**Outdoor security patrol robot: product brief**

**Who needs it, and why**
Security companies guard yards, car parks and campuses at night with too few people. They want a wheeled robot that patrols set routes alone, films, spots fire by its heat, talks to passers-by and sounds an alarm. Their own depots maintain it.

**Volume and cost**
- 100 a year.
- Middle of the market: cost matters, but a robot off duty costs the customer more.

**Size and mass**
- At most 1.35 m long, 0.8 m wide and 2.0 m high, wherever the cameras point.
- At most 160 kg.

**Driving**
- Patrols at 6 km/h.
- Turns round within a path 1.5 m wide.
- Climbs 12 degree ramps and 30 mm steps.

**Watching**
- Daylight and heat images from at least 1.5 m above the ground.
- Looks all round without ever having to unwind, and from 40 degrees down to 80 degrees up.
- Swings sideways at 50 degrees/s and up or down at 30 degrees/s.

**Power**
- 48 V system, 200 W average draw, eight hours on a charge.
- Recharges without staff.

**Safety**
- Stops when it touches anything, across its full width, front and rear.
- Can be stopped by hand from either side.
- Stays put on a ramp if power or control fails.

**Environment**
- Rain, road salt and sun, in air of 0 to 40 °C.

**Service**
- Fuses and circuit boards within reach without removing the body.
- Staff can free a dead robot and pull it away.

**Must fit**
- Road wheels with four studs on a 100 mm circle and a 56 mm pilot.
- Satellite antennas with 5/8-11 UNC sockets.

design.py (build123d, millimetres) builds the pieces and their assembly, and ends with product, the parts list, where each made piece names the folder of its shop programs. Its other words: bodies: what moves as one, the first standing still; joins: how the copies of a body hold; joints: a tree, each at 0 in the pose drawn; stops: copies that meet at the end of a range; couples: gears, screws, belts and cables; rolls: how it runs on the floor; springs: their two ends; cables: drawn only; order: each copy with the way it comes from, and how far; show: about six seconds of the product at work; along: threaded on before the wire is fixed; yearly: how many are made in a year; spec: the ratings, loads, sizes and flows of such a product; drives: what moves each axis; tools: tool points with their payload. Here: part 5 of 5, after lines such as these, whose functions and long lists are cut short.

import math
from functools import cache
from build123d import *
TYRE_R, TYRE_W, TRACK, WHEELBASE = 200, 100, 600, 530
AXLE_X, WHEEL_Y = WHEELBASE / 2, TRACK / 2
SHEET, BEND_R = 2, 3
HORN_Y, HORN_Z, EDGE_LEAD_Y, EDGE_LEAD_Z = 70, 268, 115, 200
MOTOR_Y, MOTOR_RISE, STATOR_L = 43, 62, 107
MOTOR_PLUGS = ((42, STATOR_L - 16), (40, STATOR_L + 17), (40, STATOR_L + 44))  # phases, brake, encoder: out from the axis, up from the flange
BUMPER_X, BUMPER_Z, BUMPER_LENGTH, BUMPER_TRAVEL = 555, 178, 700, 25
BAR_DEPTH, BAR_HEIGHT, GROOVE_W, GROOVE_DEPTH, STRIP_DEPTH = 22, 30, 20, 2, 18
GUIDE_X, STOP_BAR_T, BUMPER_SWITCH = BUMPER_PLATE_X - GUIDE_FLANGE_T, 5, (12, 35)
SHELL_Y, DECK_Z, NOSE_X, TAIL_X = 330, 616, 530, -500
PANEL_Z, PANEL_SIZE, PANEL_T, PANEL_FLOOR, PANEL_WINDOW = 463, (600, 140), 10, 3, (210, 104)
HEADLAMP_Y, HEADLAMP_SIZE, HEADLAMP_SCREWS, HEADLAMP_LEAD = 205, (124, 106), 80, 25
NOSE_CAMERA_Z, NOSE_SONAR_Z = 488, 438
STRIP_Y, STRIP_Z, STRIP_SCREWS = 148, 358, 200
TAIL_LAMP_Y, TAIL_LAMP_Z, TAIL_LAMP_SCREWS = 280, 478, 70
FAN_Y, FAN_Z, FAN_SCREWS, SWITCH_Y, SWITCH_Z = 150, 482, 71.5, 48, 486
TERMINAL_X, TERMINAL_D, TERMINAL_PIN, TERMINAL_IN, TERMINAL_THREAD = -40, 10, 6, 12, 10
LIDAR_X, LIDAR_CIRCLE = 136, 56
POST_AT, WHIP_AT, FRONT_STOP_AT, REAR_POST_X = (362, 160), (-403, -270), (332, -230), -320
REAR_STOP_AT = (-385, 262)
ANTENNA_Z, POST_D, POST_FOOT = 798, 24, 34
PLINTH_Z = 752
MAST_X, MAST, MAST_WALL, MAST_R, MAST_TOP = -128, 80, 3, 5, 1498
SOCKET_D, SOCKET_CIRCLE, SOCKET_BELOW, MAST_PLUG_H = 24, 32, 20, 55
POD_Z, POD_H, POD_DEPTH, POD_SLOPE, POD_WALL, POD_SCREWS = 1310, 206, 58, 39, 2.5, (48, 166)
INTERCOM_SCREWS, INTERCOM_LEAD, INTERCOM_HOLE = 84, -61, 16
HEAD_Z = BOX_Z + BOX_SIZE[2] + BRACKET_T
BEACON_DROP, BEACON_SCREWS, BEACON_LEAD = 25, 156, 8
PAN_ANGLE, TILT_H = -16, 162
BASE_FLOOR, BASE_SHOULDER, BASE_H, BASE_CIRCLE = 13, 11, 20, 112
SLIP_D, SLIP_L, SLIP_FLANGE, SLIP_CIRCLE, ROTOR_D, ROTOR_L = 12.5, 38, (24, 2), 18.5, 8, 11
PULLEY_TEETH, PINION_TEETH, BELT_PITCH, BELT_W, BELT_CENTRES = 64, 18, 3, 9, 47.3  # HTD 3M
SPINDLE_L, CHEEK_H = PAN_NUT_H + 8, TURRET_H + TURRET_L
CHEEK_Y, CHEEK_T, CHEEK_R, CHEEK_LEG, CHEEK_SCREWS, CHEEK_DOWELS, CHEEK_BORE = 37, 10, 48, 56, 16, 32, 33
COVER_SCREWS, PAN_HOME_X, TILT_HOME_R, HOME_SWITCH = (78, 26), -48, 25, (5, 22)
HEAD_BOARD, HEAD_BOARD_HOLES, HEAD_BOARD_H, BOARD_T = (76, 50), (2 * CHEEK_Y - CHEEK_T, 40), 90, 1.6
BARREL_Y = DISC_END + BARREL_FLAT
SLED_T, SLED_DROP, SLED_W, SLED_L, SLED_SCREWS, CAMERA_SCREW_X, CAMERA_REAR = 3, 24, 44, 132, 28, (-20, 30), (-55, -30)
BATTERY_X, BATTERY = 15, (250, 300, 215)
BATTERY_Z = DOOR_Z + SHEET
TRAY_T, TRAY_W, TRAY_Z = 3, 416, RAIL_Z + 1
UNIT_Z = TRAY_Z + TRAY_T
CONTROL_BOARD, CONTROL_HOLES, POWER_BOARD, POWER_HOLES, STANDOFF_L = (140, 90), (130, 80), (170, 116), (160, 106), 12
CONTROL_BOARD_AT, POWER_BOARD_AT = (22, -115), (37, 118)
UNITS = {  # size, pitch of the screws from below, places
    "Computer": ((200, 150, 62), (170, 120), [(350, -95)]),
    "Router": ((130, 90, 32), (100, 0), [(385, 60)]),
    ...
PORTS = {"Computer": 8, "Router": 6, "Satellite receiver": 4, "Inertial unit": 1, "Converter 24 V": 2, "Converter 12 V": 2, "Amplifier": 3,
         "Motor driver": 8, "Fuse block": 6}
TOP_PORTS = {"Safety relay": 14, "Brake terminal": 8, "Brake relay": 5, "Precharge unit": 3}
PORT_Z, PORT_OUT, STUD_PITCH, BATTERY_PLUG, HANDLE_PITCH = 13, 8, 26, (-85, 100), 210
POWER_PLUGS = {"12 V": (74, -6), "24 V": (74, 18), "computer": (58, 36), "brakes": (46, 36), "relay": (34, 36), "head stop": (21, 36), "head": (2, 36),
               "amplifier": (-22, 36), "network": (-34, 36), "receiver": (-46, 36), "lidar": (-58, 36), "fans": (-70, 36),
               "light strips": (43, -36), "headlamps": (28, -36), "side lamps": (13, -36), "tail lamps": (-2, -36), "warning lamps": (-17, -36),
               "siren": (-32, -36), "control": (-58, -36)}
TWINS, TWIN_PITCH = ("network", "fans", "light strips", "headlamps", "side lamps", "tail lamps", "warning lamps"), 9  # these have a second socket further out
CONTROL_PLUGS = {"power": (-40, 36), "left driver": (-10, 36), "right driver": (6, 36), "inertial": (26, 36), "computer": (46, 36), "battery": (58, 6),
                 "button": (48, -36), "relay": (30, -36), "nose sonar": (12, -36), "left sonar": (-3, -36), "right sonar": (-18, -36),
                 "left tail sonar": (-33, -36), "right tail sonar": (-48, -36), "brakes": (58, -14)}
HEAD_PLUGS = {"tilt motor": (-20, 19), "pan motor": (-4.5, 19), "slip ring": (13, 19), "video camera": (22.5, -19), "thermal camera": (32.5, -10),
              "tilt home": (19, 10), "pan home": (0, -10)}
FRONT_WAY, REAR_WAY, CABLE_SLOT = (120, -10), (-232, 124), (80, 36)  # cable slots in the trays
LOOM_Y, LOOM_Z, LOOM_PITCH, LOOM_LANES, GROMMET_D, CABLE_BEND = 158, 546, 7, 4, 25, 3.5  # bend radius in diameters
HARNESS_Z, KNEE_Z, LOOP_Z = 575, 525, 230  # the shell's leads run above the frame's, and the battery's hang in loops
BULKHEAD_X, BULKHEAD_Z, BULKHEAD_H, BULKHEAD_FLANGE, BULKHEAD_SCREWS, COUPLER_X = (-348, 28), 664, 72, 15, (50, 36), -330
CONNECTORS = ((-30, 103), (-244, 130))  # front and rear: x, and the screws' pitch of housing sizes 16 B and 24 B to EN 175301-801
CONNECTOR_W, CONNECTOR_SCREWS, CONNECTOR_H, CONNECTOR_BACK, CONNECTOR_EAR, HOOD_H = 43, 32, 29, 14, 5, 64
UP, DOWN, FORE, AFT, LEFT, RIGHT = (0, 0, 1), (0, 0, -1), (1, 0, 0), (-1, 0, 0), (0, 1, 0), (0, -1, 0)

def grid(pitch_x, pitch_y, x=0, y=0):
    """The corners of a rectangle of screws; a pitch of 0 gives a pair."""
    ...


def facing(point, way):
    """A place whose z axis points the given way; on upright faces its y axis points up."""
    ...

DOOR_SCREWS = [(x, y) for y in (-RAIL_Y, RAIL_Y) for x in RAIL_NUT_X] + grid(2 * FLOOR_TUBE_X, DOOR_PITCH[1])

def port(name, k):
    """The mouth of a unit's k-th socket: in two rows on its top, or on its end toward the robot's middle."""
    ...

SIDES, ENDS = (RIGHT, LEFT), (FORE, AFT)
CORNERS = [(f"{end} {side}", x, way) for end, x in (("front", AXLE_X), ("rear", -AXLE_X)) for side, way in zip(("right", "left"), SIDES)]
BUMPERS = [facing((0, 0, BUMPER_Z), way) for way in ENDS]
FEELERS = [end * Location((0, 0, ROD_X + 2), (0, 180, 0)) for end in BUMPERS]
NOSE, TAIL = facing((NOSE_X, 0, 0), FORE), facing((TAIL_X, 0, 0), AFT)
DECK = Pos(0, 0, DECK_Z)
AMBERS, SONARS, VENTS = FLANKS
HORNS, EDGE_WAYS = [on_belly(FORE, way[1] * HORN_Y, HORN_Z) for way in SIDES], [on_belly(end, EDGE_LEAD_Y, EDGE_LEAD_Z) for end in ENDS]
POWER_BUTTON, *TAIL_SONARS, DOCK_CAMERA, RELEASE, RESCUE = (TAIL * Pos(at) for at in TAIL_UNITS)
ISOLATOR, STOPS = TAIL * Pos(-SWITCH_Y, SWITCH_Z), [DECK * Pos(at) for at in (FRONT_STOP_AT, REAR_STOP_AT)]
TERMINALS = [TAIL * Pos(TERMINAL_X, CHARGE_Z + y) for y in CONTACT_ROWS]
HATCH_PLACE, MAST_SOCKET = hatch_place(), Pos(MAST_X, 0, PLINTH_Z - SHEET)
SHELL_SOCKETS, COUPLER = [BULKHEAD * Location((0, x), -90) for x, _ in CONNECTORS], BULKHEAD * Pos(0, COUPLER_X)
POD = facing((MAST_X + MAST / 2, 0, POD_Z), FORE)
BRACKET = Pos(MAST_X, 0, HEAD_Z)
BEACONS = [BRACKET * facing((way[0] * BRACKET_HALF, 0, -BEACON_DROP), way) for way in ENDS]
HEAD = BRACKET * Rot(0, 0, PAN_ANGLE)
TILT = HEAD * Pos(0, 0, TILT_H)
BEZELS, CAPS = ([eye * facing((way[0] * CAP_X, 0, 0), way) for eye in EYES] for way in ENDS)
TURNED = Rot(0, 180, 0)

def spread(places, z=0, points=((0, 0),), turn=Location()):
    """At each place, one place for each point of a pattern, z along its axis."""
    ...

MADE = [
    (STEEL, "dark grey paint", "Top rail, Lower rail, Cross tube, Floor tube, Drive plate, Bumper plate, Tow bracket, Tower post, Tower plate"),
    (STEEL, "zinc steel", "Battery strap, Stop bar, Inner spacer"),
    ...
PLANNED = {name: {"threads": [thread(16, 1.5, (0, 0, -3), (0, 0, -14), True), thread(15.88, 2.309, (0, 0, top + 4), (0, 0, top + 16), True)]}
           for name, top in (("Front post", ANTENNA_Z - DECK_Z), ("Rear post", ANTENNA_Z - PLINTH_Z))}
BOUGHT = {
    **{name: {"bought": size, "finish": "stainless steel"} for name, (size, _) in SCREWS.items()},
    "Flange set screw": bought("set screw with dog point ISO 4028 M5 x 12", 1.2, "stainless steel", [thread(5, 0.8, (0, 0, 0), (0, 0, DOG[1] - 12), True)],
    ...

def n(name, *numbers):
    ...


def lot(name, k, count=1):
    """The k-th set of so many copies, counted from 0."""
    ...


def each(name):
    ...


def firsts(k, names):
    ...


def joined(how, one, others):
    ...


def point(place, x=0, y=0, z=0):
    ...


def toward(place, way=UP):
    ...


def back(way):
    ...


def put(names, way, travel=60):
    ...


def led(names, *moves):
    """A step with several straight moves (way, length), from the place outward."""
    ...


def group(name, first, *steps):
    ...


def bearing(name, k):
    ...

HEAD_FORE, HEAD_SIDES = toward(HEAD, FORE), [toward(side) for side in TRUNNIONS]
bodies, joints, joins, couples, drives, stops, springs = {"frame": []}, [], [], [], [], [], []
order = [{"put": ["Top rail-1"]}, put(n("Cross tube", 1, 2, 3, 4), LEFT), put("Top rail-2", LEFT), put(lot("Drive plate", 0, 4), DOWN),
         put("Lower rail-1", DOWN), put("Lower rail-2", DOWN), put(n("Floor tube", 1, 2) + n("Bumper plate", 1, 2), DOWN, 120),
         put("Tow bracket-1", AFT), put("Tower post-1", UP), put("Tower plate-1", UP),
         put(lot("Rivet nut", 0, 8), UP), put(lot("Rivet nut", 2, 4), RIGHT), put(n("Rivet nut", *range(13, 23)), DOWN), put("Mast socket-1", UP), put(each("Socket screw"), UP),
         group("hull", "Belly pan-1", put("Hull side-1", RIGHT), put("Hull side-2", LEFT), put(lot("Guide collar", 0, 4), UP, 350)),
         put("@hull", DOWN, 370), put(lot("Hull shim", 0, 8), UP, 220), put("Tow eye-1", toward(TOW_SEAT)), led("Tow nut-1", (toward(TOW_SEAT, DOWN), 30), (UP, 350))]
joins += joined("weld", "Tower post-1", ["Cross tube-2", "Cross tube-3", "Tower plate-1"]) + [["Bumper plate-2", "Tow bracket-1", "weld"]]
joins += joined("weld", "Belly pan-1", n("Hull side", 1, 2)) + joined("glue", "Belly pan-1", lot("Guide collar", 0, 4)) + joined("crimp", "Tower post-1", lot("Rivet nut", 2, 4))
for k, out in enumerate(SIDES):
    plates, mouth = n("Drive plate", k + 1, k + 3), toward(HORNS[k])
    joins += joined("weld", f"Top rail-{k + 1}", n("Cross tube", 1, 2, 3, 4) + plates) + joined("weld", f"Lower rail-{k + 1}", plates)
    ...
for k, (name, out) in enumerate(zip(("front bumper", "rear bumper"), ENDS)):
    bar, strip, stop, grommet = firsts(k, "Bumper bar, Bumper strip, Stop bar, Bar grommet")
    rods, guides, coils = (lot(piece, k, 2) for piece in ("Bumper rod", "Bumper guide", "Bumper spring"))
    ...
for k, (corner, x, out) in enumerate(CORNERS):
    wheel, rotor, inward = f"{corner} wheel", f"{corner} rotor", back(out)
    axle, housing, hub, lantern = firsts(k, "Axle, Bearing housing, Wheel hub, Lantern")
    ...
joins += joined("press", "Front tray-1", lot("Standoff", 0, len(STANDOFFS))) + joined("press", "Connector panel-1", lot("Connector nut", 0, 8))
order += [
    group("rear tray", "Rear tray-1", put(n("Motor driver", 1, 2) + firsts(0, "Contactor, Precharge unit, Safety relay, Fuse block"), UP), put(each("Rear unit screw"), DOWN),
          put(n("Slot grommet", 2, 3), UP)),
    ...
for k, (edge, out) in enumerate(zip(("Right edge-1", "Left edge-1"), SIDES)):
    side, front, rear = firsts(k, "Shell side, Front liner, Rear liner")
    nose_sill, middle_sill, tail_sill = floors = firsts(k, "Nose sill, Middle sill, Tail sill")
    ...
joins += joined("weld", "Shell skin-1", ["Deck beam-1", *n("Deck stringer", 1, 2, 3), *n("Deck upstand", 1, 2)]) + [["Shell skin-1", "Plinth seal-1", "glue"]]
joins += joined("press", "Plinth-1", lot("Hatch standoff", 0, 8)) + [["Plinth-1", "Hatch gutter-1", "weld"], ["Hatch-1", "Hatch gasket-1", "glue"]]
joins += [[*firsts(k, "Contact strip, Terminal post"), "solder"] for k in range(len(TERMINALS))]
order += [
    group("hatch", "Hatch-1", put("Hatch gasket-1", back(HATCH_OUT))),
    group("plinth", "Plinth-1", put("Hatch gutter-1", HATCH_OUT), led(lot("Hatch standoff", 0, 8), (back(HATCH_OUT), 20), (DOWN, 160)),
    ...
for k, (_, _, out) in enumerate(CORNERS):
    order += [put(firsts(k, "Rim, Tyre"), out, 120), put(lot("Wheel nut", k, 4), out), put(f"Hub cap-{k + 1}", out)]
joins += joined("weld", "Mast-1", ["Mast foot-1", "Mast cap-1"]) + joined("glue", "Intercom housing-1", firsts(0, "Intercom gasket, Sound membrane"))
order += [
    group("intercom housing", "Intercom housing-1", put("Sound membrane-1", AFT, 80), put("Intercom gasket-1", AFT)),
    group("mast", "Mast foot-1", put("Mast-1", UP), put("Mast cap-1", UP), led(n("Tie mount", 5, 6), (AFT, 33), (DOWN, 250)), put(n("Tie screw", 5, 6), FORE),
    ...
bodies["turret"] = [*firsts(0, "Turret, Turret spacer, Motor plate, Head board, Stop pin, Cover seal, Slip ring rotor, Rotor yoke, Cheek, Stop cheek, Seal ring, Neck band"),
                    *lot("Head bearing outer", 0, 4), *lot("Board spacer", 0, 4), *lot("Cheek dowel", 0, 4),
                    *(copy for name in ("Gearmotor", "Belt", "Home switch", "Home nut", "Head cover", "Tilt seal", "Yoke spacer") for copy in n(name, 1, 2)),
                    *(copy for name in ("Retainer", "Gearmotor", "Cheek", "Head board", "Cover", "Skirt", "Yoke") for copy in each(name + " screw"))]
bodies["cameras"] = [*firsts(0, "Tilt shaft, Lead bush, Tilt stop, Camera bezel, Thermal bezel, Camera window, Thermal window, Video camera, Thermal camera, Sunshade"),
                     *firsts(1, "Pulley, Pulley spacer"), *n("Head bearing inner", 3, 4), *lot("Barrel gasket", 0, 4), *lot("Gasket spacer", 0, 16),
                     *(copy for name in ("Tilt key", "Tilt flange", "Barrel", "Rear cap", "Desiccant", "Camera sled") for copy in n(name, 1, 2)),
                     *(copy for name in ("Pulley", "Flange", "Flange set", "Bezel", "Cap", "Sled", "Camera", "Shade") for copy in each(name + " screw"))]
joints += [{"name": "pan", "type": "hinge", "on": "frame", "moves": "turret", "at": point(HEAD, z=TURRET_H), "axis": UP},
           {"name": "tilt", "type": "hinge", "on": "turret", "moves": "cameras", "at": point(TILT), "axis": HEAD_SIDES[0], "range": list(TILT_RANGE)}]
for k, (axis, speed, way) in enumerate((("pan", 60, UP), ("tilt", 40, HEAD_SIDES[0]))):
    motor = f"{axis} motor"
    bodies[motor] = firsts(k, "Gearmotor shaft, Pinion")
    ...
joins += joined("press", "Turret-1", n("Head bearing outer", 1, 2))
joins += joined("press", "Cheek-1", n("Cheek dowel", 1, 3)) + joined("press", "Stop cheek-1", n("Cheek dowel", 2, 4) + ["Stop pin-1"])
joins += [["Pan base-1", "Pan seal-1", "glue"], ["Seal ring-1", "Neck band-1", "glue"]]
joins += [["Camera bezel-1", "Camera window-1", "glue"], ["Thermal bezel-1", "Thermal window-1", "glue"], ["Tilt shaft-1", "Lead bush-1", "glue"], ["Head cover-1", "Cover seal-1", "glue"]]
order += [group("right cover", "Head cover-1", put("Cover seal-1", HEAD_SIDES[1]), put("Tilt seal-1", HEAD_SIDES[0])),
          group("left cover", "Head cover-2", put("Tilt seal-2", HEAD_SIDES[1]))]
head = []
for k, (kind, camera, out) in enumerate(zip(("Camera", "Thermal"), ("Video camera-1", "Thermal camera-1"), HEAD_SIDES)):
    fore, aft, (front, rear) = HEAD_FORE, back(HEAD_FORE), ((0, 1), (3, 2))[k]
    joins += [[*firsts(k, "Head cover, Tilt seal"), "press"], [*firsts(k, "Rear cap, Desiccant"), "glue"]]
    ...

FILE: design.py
# Each belt lies slack round one pulley, and the other slides into it by its end without a flange; the motor is then shifted and screwed tight.
# The cheeks' screws are tightened with a 25 mm mandrel through both tilt bearings. The pan locknut is run down by a socket from straight above,
# before the slip ring and the tilt motor are there.
order += [
    group("motor plate", "Motor plate-1", put("Home switch-1", UP), put("Home nut-1", UP)),
    group("pan motor", firsts(0, "Gearmotor, Gearmotor shaft"), put("Pinion-1", DOWN)),
    group("right cheek", "Cheek-1", put(n("Cheek dowel", 1, 3), DOWN), put(bearing("Head", 3), HEAD_SIDES[0]), put("Home switch-2", HEAD_SIDES[0]),
          put("Home nut-2", HEAD_SIDES[1])),
    group("left cheek", "Stop cheek-1", put(n("Cheek dowel", 2, 4), DOWN), put(bearing("Head", 4), HEAD_SIDES[1]), put("Stop pin-1", HEAD_SIDES[1])),
    group("turret", "Turret-1", put(bearing("Head", 2), DOWN), put(firsts(0, "Turret spacer, Bearing spacer"), DOWN), put(bearing("Head", 1), DOWN),
          put("@right cheek", UP), put("@left cheek", UP, 160), put(each("Cheek screw"), DOWN), put("@motor plate", DOWN), put(each("Retainer screw"), DOWN)),
    group("tilt shaft", "Tilt shaft-1", put("Pulley spacer-2", HEAD_SIDES[0]), put("Tilt key-1", UP), put("Pulley-2", HEAD_SIDES[0]), put("Pulley screw-1", DOWN)),
    group("head", "Pan base-1", put("Pan shaft-1", DOWN, 90), put(each("Pan shaft screw"), DOWN), put("Pan seal-1", UP, 80),
          led("Head key-1", (LEFT, 10), (UP, 80)), put("Pulley-1", UP, 80), put("Pulley spacer-1", UP, 80), put("Belt-1", UP, 80), put("@turret", UP, 80),
          put("Pan locknut-1", UP, 160), put(firsts(0, "Slip ring, Slip ring rotor"), UP, 190), put(each("Slip ring screw"), UP, 160),
          put(n("Yoke spacer", 1, 2), UP, 160), put("Rotor yoke-1", UP, 160), put(each("Yoke screw"), UP, 160),
          put("@pan motor", UP, 220), put(lot("Gearmotor screw", 0, 4), DOWN),
          put(lot("Board spacer", 0, 4), back(HEAD_FORE)), put("Head board-1", back(HEAD_FORE)), put(each("Head board screw"), back(HEAD_FORE)),
          put("Seal ring-1", UP, 220), {"put": ["Neck band-1"], "in_place": "wound"},
          put(firsts(1, "Gearmotor, Gearmotor shaft"), HEAD_SIDES[1], 130), put(lot("Gearmotor screw", 1, 4), HEAD_SIDES[0]), put("Pinion-2", HEAD_SIDES[0]),
          put("Belt-2", HEAD_SIDES[0]), put("@tilt shaft", HEAD_SIDES[0], 160), put(["Tilt key-2", "Lead bush-1"], UP), put("Tilt stop-1", HEAD_SIDES[1]),
          *head, put("Sunshade-1", toward(HEAD, (0, -0.54, 0.84)), 90), put(each("Shade screw"), UP)),
    group("bracket", "Head bracket-1", put("@head", UP), put(each("Base screw"), DOWN, 80),
          *(step for k, out in enumerate(ENDS) for step in (put(firsts(k, "Warning lamp, Warning lens"), out), put(lot("Beacon screw", k, 2), out)))),
    put("@bracket", UP, 80), put(each("Bracket screw"), UP, 45)]

joins += joined("press", "Battery door-1", n("Strap stud", 1, 2)) + [["Battery door-1", "Door gasket-1", "glue"], ["Battery strap-1", "Battery pad-1", "glue"]]
order += [
    group("strap", "Battery strap-1", put("Battery pad-1", DOWN, 230)),
    group("battery", "Battery door-1", put(n("Strap stud", 1, 2), DOWN), put("Door gasket-1", UP), put(lot("Door spacer", 0, len(DOOR_SCREWS)), UP),
          put("Battery tray-1", UP), put("Battery-1", UP), put("@strap", UP, 260), put(n("Strap nut", 1, 2), UP, 260)),
    put("@battery", DOWN, 300), put(each("Door screw"), DOWN)]


# ================================================================ cables
def run(d, corners, body="frame", place=Location()):
    """Points along straight runs, with an arc at each corner."""
    corners = [Vector(corner) for corner in corners]
    ways = [(b - a).normalized() for a, b in zip(corners, corners[1:])]
    points, radius = [(corners[0], ways[0])], CABLE_BEND * d
    for corner, a, b in zip(corners[1:], ways, ways[1:]):
        half = math.radians(a.get_angle(b)) / 2
        if half > 0.005:
            points += [(corner - a * radius * math.tan(half), a), (corner + (b - a).normalized() * radius * (1 / math.cos(half) - 1), (a + b).normalized()),
                       (corner + b * radius * math.tan(half), b)]
    return [[body, point(place, *at), toward(place, way)] for at, way in points + [(corners[-1], ways[-1])]]


def cable(d, finish, *runs):
    return {"d": d, "finish": finish, "through": [at for points in runs for at in points]}


def lead(end, d):
    """The corners from a socket to the foot of its riser."""
    if isinstance(end, list):
        return end
    return [point(end)] + [point(end, z=CABLE_BEND * d + 2)] * (abs(toward(end)[2]) < 0.5)


def over(d, start, end, z, lane=None):
    """Up from one socket, across above the units, along a lane if it has one, and down to the other socket."""
    start, end = lead(start, d), lead(end, d)
    tops = [Vector(*ends[-1][:2], z) for ends in (start, end)]
    room = 2.5 * CABLE_BEND * d
    turns = [Vector(top.X, lane, z) for top in tops if abs(top.Y - lane) > room] if lane and abs(tops[0].X - tops[1].X) > room else []
    return run(d, [*start, tops[0], *turns, tops[1], *end[::-1]])


def loom(side, finish, *leads):
    """Cables side by side and in layers on the rests along one rail."""
    return [cable(d, finish, over(d, start, end, LOOM_Z + LOOM_PITCH * (k // LOOM_LANES), side[1] * (LOOM_Y + LOOM_PITCH * (k % LOOM_LANES))))
            for k, (d, start, end) in enumerate(leads)]

def harness(place, span, leads):
    """The shell's own leads: up from each part, clipped along under the deck between x = span, and up through the opening into one plug."""
    drawn = []
    for k, (d, finish, start) in enumerate(leads.values()):
        lane, layer = divmod(k, 2)
        corners, entry, z = lead(start, d), point(place, 16 * layer - 8, -CONNECTOR_W / 2, CONNECTOR_H + 6 + 6 * lane), HARNESS_Z + LOOM_PITCH * layer
        x, y, height = corners[-1]
        top = (min(max(x, span[0]), span[1]), y, z)
        corners = corners + [(x, y, KNEE_Z)] * (top[0] != x) + [top] * (height != z) + [(top[0], entry[1], z)] * (abs(y - entry[1]) > 2.5 * CABLE_BEND * d)
        drawn.append(cable(d, finish, run(d, [*corners, (*entry[:2], z), entry])))
    return drawn


def contact(name):
    """Where one of the shell's leads goes on, behind its socket."""
    for place, (_, pitch), leads in zip(SHELL_SOCKETS, CONNECTORS, SHELL_LEADS):
        if name in leads:
            column, row = divmod(list(leads).index(name), 2)
            return neck(place * Pos(0, 16 * row - 8), CONNECTOR_BACK, (0.5 - (column + row / 2 + 0.25) / math.ceil(len(leads) / 2)) * (pitch - 26))


def socket(name, k, copy=0):
    return Pos(*UNITS[name][2][copy], UNIT_Z) * port(name, k)


def driver(side, k):
    """From the middle outward: supply, front motor and encoder, rear motor and encoder, CAN, stop circuit, brake output."""
    return socket("Motor driver", k, 1) if side == LEFT else socket("Motor driver", PORTS["Motor driver"] - 1 - k)


def neck(place, length=16, x=0):
    return place * Pos(x, 0, -length) * TURNED


def twins(name):
    """Two like sockets on the power board, one for each lead."""
    return [POWER[name] * Pos(0, math.copysign(out, POWER_PLUGS[name][1])) for out in (0, TWIN_PITCH)]


def up_the_mast(d, finish, start, side, x, z, *end):
    """Two cables: from a socket through a grommet to the socket on the tower post, and from the mast's plug on."""
    corners, inside = lead(start, d), (MAST_X + x, side[1] * 6, LOOM_Z + z)
    tops = [(*corners[-1][:2], inside[2]), (inside[0], side[1] * 100, inside[2])]
    socket_end, plug_end = (point(MAST_SOCKET, x, inside[1], height) for height in (-SOCKET_BELOW, MAST_PLUG_H))
    return [cable(d, finish, run(d, [*corners, *tops, inside, socket_end])), cable(d, finish, run(d, [plug_end, (*inside[:2], POD_Z - 100), *end]))]


def edge_lead(k, *inside):
    """From a safety edge, in a slack loop that takes the bumper's stroke, through the belly to the relay."""
    bumper, way = BUMPERS[k], EDGE_WAYS[k]
    moving = [point(bumper, EDGE_LEAD_Y, 0, z) for z in (BUMPER_X + BAR_DEPTH - GROOVE_DEPTH, BUMPER_X - 6)]
    still = [point(way, z=45), point(way, z=-25), *inside]
    return cable(3, GREY, run(3, moving, ("front bumper", "rear bumper")[k]), over(3, still, RELAY[6 + k], LOOM_Z + 14))


def battery_lead(y, z, x, across):
    """From the battery's plug through a loop that hangs behind it, long enough to let the battery down."""
    plug = Vector(BATTERY_X + BATTERY_PLUG[0] - 24, BATTERY_PLUG[1] + y, BATTERY_Z + BATTERY[2] + 9 + z)
    return [tuple(plug), (x, plug.Y, plug.Z), (x, plug.Y, LOOP_Z), (x, across, LOOP_Z)]


def from_head_board(name, *corners, d=3, shift=0):
    across, up = HEAD_PLUGS[name]
    y, h = shift - across, HEAD_BOARD_H + up
    return run(d, [(-CHEEK_LEG / 2 - 4 - BOARD_T, y, h), *((x, y if y1 is None else y1, h1 or h) for x, y1, h1 in corners)], "turret", HEAD)


RED, DARK, GREY, BLUE = "red plastic", "black rubber", "grey plastic", "blue plastic"
POWER, CONTROL = ({name: Pos(*board, TRAY_Z + STANDOFF_L + BOARD_T) * Pos(at) for name, at in plugs.items()}
                  for board, plugs in ((POWER_BOARD_AT, POWER_PLUGS), (CONTROL_BOARD_AT, CONTROL_PLUGS)))
CONTACTOR = Pos(*UNITS["Contactor"][2][0], UNIT_Z)
SWITCHED_STUD, LIVE_STUD = spread([CONTACTOR], UNITS["Contactor"][0][2], grid(0, STUD_PITCH))
RELAY, BRAKES, WATCHDOG, PRECHARGE, FUSES = ([socket(name, k) for k in range((PORTS | TOP_PORTS)[name])] for name in (*TOP_PORTS, "Fuse block"))
UNDER_TRAY, NOSE_RISER, TAIL_RISER = 432, NOSE_X - 23, TAIL_X + 22
HORN_LEADS = [[*lead(neck(horn), 4), (468, way[1] * HORN_Y, 320), (NOSE_RISER, way[1] * HORN_Y, 380)] for horn, way in zip(HORNS, SIDES)]
FEELER_LEADS = [lead(neck(feeler, BUMPER_SWITCH[1]), 3) for feeler in FEELERS]
FEELER_LEADS[0] += [(FEELER_LEADS[0][1][0], 0, UNDER_TRAY), (FRONT_WAY[0], 0, UNDER_TRAY)]
FEELER_LEADS[1] += [*((FEELER_LEADS[1][1][0], -130, z) for z in (BUMPER_Z, 290)), (TAIL_RISER, -17, 370)]
STOP_LEADS = [[(x, y - math.copysign(11, y), HARNESS_Z + LOOM_PITCH)] for x, y in (FRONT_STOP_AT, REAR_STOP_AT)]
CHARGE_LEADS = {"charge minus": DARK, "charge pilot": GREY, "charge plus": RED}
SHELL_LEADS = [
    {"right sonar": (3, GREY, neck(SONARS[0])), "front stop": (4, GREY, STOP_LEADS[0]),
     "nose sonar": (3, GREY, neck(NOSE * Pos(0, NOSE_SONAR_Z))), "nose camera": (4, GREY, [point(neck(NOSE * Pos(0, NOSE_CAMERA_Z))), (480, 0, NOSE_CAMERA_Z)]),
     **{f"headlamp {k}": (4, DARK, neck(lamp, 0)) for k, lamp in enumerate(spread([NOSE], PANEL_FLOOR, grid(2 * HEADLAMP_Y, 0, y=PANEL_Z + HEADLAMP_LEAD)))},
     **{f"light strip {k}": (3, DARK, neck(lamp, 0)) for k, lamp in enumerate(spread([NOSE], 0, grid(2 * STRIP_Y, 0, y=STRIP_Z)))},
     **{f"side lamp {k}": (3, DARK, neck(lamp)) for k, lamp in enumerate(AMBERS)},
     "lidar data": (5, GREY, neck(DECK * Pos(LIDAR_X, -3), 0)), "lidar supply": (4, DARK, neck(DECK * Pos(LIDAR_X, 3), 0)),
     "left sonar": (3, GREY, neck(SONARS[1])), "front antenna": (3, DARK, [(*POST_AT, ANTENNA_Z + 18)])},
    {"whip": (3, GREY, neck(DECK * Pos(WHIP_AT))), "rear stop": (4, GREY, STOP_LEADS[1]),
     **{f"tail lamp {k}": (4, DARK, neck(lamp, 0)) for k, lamp in enumerate(spread([TAIL], 0, grid(2 * TAIL_LAMP_Y, 0, y=TAIL_LAMP_Z)))},
     **{f"fan {k}": (3, DARK, neck(fan, SHEET + 22)) for k, fan in enumerate(spread([TAIL], 0, grid(2 * FAN_Y, 0, y=FAN_Z)))},
     **{f"{side} tail sonar": (3, GREY, [point(neck(sonar)), point(neck(sonar), z=15)]) for sonar, side in zip(TAIL_SONARS, ("left", "right"))},
     **{name: (4, GREY, neck(place)) for name, place in (("button", POWER_BUTTON), ("release", RELEASE), ("rescue", RESCUE), ("dock camera", DOCK_CAMERA))},
     **{name: (5, finish, [point(terminal, x, 0, -TERMINAL_IN - 0.5) for x in (-4.5, 7 * k - 59)]) for k, ((name, finish), terminal) in enumerate(zip(CHARGE_LEADS.items(), TERMINALS))},
     "isolator in": (8, RED, neck(ISOLATOR, 44, 5)), "isolator out": (8, RED, neck(ISOLATOR, 44, -5))}]
TO_THE_INTERCOM = [(INTERCOM_LEAD, 8 - MAST / 2), (INTERCOM_LEAD, 22), (-34, 22)]
ROUND_THE_BOARD = [(-51, None, None), (-51, None, 132), (-25, None, 132)]

# Supply rails   the 48 V leads of battery, contactor, busbar and charging strips are single cores; every other cable carries its own return
#   48 V, 60 A   battery with its fuse, isolator, then the contactor's live stud; the returns meet on the fuse block's busbar
#   48 V, 50 A   contactor to both drivers; each draws 25 A at most, and gives two wheel motors 10 A rated and 17 A peak
#   48 V, 7.5 A  live stud to the fuse block, and one fuse to each converter
#   48 V, 20 A   the tail's outer strips charge the battery; they are dead until the middle strip meets the dock's pilot
#   24 V, 8 A    converter to the power board, with a blade fuse each for the computer (3 A), the safety relay with contactor and brakes (3 A),
#                the brake release (2 A), the head's motors (3 A), and its board and cameras (1 A)
#   12 V, 12 A   converter to the power board: router, intercom, amplifier, receiver, lidar, fans, control board; lamps and siren by six switches
#   5 V, 0.2 A   made on the control board for the inertial unit; both boards make their own 3.3 V
#   5 V, 0.5 A   from each of two USB ports of the computer to the nose and dock cameras (0.2 A each), in their data leads
# Stop circuit   both stop buttons, bumper switches and safety edges go to the safety relay. By wires alone it takes the drivers' torque off on two channels,
#                cuts the 24 V of the four brakes (0.3 A each) and of the head's motors, and drops the contactor, whose mirror contact it watches
#                the computer stays on; the power button resets; the precharge unit fills the drivers for a second before the contactor closes
# Brakes         springs apply them. Their 24 V passes the safety relay, and then the brake relay, which is closed only while both drivers' brake outputs say
#                that their motors hold torque and the control board pulses its watchdog. So a driver that trips or is disabled, a controller that hangs,
#                a computer that falls silent or a broken lead applies them within 0.25 s; the controller also stops its pulses at every standstill
# Bumpers        an edge trips wherever it is touched, and the switch behind it after 3 mm; the stroke stops the robot from 0.3 m/s
#                lidar and sonars slow it to that within 1.5 m of anything, and it reverses no faster, by the tail's two sonars and the dock camera
#                after a bump, but not after a stop button, the relay mutes that bumper for 3 s and inhibits driving toward it, so that the robot backs off
# Dead robot     while the key switch on the tail is held, it lifts the brakes from the 24 V rail, or from a 24 V pack on the socket beside it
# Shell          all its 31 leads end in two plugs of different size above the deck opening, behind the hatch; the live contacts are in the sockets
# Plugs          on the power board 12 V has JST sockets, 24 V has Molex Mini-Fit and Micro-Fit, and the head's stop loop a third pin; none takes another's plug
# Air            the left fan draws in through its filter, and the right one blows out
# Wheels         phases and encoder from the driver of that side, the brake from the brake terminal; the drivers and the battery's gauge are on the control board's CAN
# Head           motor supply (two contacts and two slip ring circuits of 2 A each way), board supply, RS-485, and Ethernet for each camera go up the mast
#                the head board drives both gearmotors with 1.5 A peak, reads their encoders and home switches, and gives the cameras 12 V through the tilt shaft
#                each camera's lead ends in a 2-pin PH plug and a 4-pin 1.25 mm plug for Ethernet, which pass the lead bush in turn; the bush is then potted
#                the Ethernet pairs pass the head board by in-line plugs; they are drawn as ending on it
cables = [
    *harness(SHELL_SOCKETS[0], (110, 440), SHELL_LEADS[0]), *harness(SHELL_SOCKETS[1], (-454, -380), SHELL_LEADS[1]),
    cable(3, DARK, run(3, [(REAR_POST_X, 0, ANTENNA_Z + 18), (REAR_POST_X, 0, PLINTH_Z - 30), (COUPLER_X, 0, BULKHEAD_Z), point(COUPLER, z=18)])),
    cable(8, RED, over(8, battery_lead(6, 0, -138, -90), contact("isolator in"), LOOM_Z - 25)),
    cable(8, DARK, over(8, battery_lead(15, 0, -147, 58), FUSES[4], LOOM_Z - 15)),
    cable(8, RED, over(8, contact("isolator out"), LIVE_STUD, LOOM_Z + 10)),
    *(cable(8, RED, over(8, SWITCHED_STUD, driver(side, 0) * Pos(-4 * side[1], 0), LOOM_Z)) for side in SIDES),
    *(cable(8, DARK, over(8, FUSES[k], driver(side, 0) * Pos(4 * side[1], 0), LOOM_Z - 15)) for k, side in zip((0, 5), SIDES)),
    cable(6, RED, over(6, LIVE_STUD, FUSES[3], LOOM_Z)),
    *(cable(3, RED, over(3, stud, PRECHARGE[k], LOOM_Z - 8)) for k, stud in enumerate((LIVE_STUD, SWITCHED_STUD))),
    *(cable(5, finish, over(5, battery_lead(6 * k - 15, -4, -120 - 5.5 * k, -60 - 7 * k), contact(name), LOOM_Z - 35)) for k, (name, finish) in enumerate(CHARGE_LEADS.items())),
    cable(6, BLUE, over(6, socket("Converter 24 V", 1), POWER["24 V"], LOOM_Z - 25)),
    cable(6, DARK, over(6, socket("Converter 12 V", 1), POWER["12 V"], LOOM_Z - 25)),
    cable(4, GREY, over(4, CONTACTOR * facing((-26, 0, 30), AFT), RELAY[0], LOOM_Z)),
    cable(3, GREY, over(3, PRECHARGE[2], RELAY[1], LOOM_Z)),
    cable(4, GREY, over(4, contact("rear stop"), RELAY[3], LOOM_Z)),
    cable(3, GREY, over(3, FEELER_LEADS[1], RELAY[5], LOOM_Z + 7)),
    edge_lead(0, (point(EDGE_WAYS[0], z=-25)[0], EDGE_LEAD_Y, UNDER_TRAY), (FRONT_WAY[0], -20, UNDER_TRAY), (FRONT_WAY[0], -20, LOOM_Z - 40), (FRONT_WAY[0] - 30, -60, LOOM_Z - 10)),
    edge_lead(1, (point(EDGE_WAYS[1], z=-25)[0], -EDGE_LEAD_Y, 280), (TAIL_RISER, -22, 370)),
    *(cable(4, GREY, over(4, driver(side, 6), RELAY[k], LOOM_Z + 7)) for k, side in enumerate(SIDES, 8)),
    cable(4, GREY, over(4, POWER["control"], CONTROL["power"], LOOM_Z - 40)),
    cable(4, DARK, over(4, POWER["brakes"], BRAKES[7], LOOM_Z - 20)),
    cable(4, DARK, over(4, WATCHDOG[1], BRAKES[4], LOOM_Z - 20)),
    cable(3, GREY, over(3, WATCHDOG[2], CONTROL["brakes"], LOOM_Z - 15)),
    cable(4, DARK, over(4, HORN_LEADS[1], POWER["siren"], LOOM_Z - 15)),
    cable(4, GREY, over(4, HORN_LEADS[0], socket("Amplifier", 0), LOOM_Z - 15)),
    cable(4, DARK, over(4, POWER["amplifier"], socket("Amplifier", 2), LOOM_Z - 10)),
    cable(4, GREY, over(4, socket("Computer", 1), socket("Amplifier", 1), LOOM_Z - 30)),
    cable(4, GREY, over(4, battery_lead(-12, 4, -115, -52), CONTROL["battery"], LOOM_Z - 35)),
    cable(4, GREY, over(4, socket("Inertial unit", 0), CONTROL["inertial"], LOOM_Z - 30)),
    cable(4, GREY, over(4, socket("Computer", 5), CONTROL["computer"], LOOM_Z - 40)),
    cable(5, BLUE, over(5, socket("Computer", 6), socket("Router", 0), LOOM_Z - 20)),
    cable(4, GREY, over(4, socket("Computer", 4), socket("Satellite receiver", 0), LOOM_Z - 10)),
    *(cable(d, DARK, over(d, contact(f"{name} {k}"), plug, LOOM_Z - 5 * k)) for d, name in ((4, "headlamp"), (3, "light strip"), (3, "side lamp"))
      for k, plug in enumerate(twins(name + "s"))),
    *(cable(3, DARK, over(3, contact(f"fan {k}"), plug, LOOM_Z - 20, 110 + 5 * k)) for k, plug in enumerate(twins("fans"))),
    *(cable(3, GREY, over(3, contact(name), CONTROL[name], LOOM_Z - 20)) for name in CONTROL if name.endswith("sonar")),
    cable(4, DARK, over(4, contact("lidar supply"), POWER["lidar"], LOOM_Z - 20)),
    cable(5, GREY, over(5, contact("lidar data"), socket("Computer", 2), LOOM_Z - 5)),
    cable(4, GREY, over(4, contact("nose camera"), socket("Computer", 0), LOOM_Z - 10)),
    cable(3, DARK, over(3, contact("front antenna"), socket("Satellite receiver", 2), LOOM_Z - 10)),
    *loom(LEFT, DARK,
          *((6, FUSES[k], socket(name, 0)) for k, name in enumerate(("Converter 24 V", "Converter 12 V"), 1)),
          *((4, contact(f"tail lamp {k}"), plug) for k, plug in enumerate(twins("tail lamps"))),
          (4, socket("Computer", 3), POWER["computer"]), (4, RELAY[13], POWER["relay"]), (4, RELAY[11], POWER["head stop"]), (4, driver(LEFT, 7), WATCHDOG[3]),
          (4, socket("Router", 4), twins("network")[0]), (4, socket("Satellite receiver", 3), POWER["receiver"]), (3, neck(COUPLER), socket("Satellite receiver", 1))),
    *loom(RIGHT, GREY,
          (4, driver(RIGHT, 5), CONTROL["right driver"]), (4, driver(LEFT, 5), CONTROL["left driver"]), (4, driver(RIGHT, 7), WATCHDOG[4]), (4, RELAY[10], WATCHDOG[0]),
          (4, contact("front stop"), RELAY[2]), (3, FEELER_LEADS[0], RELAY[4]), (4, RELAY[12], CONTROL["relay"]), (4, contact("button"), CONTROL["button"]),
          (4, contact("release"), BRAKES[5]), (4, contact("rescue"), BRAKES[6]), (4, contact("dock camera"), socket("Computer", 7)), (3, contact("whip"), socket("Router", 1))),
    *up_the_mast(6, DARK, POWER["head"], LEFT, 0, 4, (MAST_X, 3.2, MAST_TOP), point(BRACKET, 0, 3.2, SPINDLE_L - SLIP_L)),
    *(half for k, x, z in ((2, -2.6, 0), (5, 2.6, 5))
      for half in up_the_mast(5, BLUE, socket("Router", k), RIGHT, x, z, (MAST_X + x, -2.6, MAST_TOP), point(BRACKET, x, -2.6, SPINDLE_L - SLIP_L))),
    *up_the_mast(5, BLUE, socket("Router", 3), RIGHT, 3, 0, *(point(POD, -2.2, y, z) for y, z in TO_THE_INTERCOM)),
    *up_the_mast(4, DARK, twins("network")[1], LEFT, 5.5, 2, *(point(POD, 2.5, y, z) for y, z in TO_THE_INTERCOM)),
    *(half for lamp, plug, way in zip(BEACONS, twins("warning lamps"), ENDS)
      for half in up_the_mast(4, DARK, plug, LEFT, way[0] * 4, -4, (MAST_X + way[0] * 10, 0, MAST_TOP - 50),
                              (MAST_X + way[0] * 10, 0, HEAD_Z - BEACON_DROP + BEACON_LEAD), point(lamp, y=BEACON_LEAD))),
    *(cable(3, finish, from_head_board("slip ring", *ROUND_THE_BOARD, (-25, y, 91), (0, y, 91), (0, y, SPINDLE_L + ROTOR_L), shift=y))
      for finish, y in ((RED, -2), (DARK, 0), (BLUE, 2))),
    cable(3, DARK, from_head_board("pan motor", *ROUND_THE_BOARD, (-25, None, 84), (BELT_CENTRES - 14.3, None, 84))),
    cable(3, DARK, from_head_board("tilt motor", (-50, None, None), (-50, None, 145), (0, None, 145), (0, None, TILT_H - BELT_CENTRES + 15))),
    cable(2.5, GREY, from_head_board("pan home", (-61, 0, None), (PAN_HOME_X, 0, 61), (PAN_HOME_X, 0, BASE_FLOOR + 1 + HOME_SWITCH[1]), d=2.5)),
    cable(2.5, GREY, from_head_board("tilt home", (-53, None, None), (-53, None, 150), (-30, -9, TILT_H + TILT_HOME_R), (0, -9, TILT_H + TILT_HOME_R),
                                     (0, -20, TILT_H + TILT_HOME_R), d=2.5))]
for k, side in enumerate(SIDES):
    y, slot = side[1], REAR_WAY[0] - 5
    phases, brake, encoder = ([(x, y * (MOTOR_Y + out), TYRE_R + MOTOR_RISE + up) for x in (AXLE_X, -AXLE_X)] for out, up in MOTOR_PLUGS)
    for d, finish, plug, (fore, aft), drop, turn in ((8, "orange plastic", 1, phases, 428, 150), (5, "green plastic", 2, encoder, encoder[1][2], 112)):
        front, rear, lane = point(driver(side, plug)), point(driver(side, plug + 2)), y * (160 + 8 * plug)
        cables += [cable(d, finish, run(d, [rear, (slot, *rear[1:]), (slot, rear[1], drop), (-AXLE_X, y * turn, aft[2]), aft])),
                   cable(d, finish, run(d, [front, (slot, *front[1:]), (slot, front[1], 404), (-150, lane, 404), (200, lane, 404), (AXLE_X, lane, fore[2]), fore]))]
    for plug, end, across, lane, along in zip(BRAKES[k::2], brake, (6, -6), (125, LOOM_Y), (200, -200)):
        way = (FRONT_WAY[0] + across, FRONT_WAY[1] + y * 22)
        below = [end, (end[0], y * lane, end[2]), (along, y * lane, 412), (way[0], y * lane, 412), (*way, 412)]
        cables.append(cable(4, DARK, over(4, below, plug, LOOM_Z - 35)))
    along = [(0, y * 2, 30), (0, y * 2, 0), (0, y * 95, 0), (-72, y * 95, 0), (-72, y * BARREL_Y, 0), (CAMERA_REAR[k], y * BARREL_Y, 0)]
    cables.append(cable(3, BLUE, from_head_board(("video camera", "thermal camera")[k], (-49, None, None), (-49, y * 2, 105), (-49, y * 2, 125)), run(3, along, "cameras", TILT)))

product = {
    "name": "Outdoor security patrol robot",
    "yearly": 100,
    "pieces": {**{name: {"folder": name.lower().replace(" ", "_"), "material": material, "finish": finish, **PLANNED.get(name, {})}
                  for material, finish, names in MADE for name in names.split(", ")}, **BOUGHT},
    "bodies": bodies, "joins": joins, "joints": joints, "stops": stops, "couples": couples, "springs": springs, "drives": drives,
    "rolls": {"along": FORE, "wheels": [[f"{corner} wheel", f"Tyre-{k + 1}"] for k, (corner, _, _) in enumerate(CORNERS)]},
    "cables": cables, "order": order,
    "tools": [{"on": "Camera window-1", "at": point(BEZELS[0], z=8), "payload_kg": 0}],  # it carries nothing but its sensors
    "show": [{"light": True, "move": {"roll": 700, "pan": 16}, "seconds": 1.5},
             {"move": {"pan": -110, "tilt": -35}, "seconds": 1.2},
             {"move": {"pan": 120, "tilt": 55}, "seconds": 1.8},
             {"move": {"roll": 0, "pan": 0, "tilt": 0}, "seconds": 1.5}],
    "spec": {"grams": 120000,
             "size": [1190, 700, 1800], "volts": 48, "watts": 200, "run_hours": 8, "mates": [["Wheel hub-1", "PCD 100"]]},
}
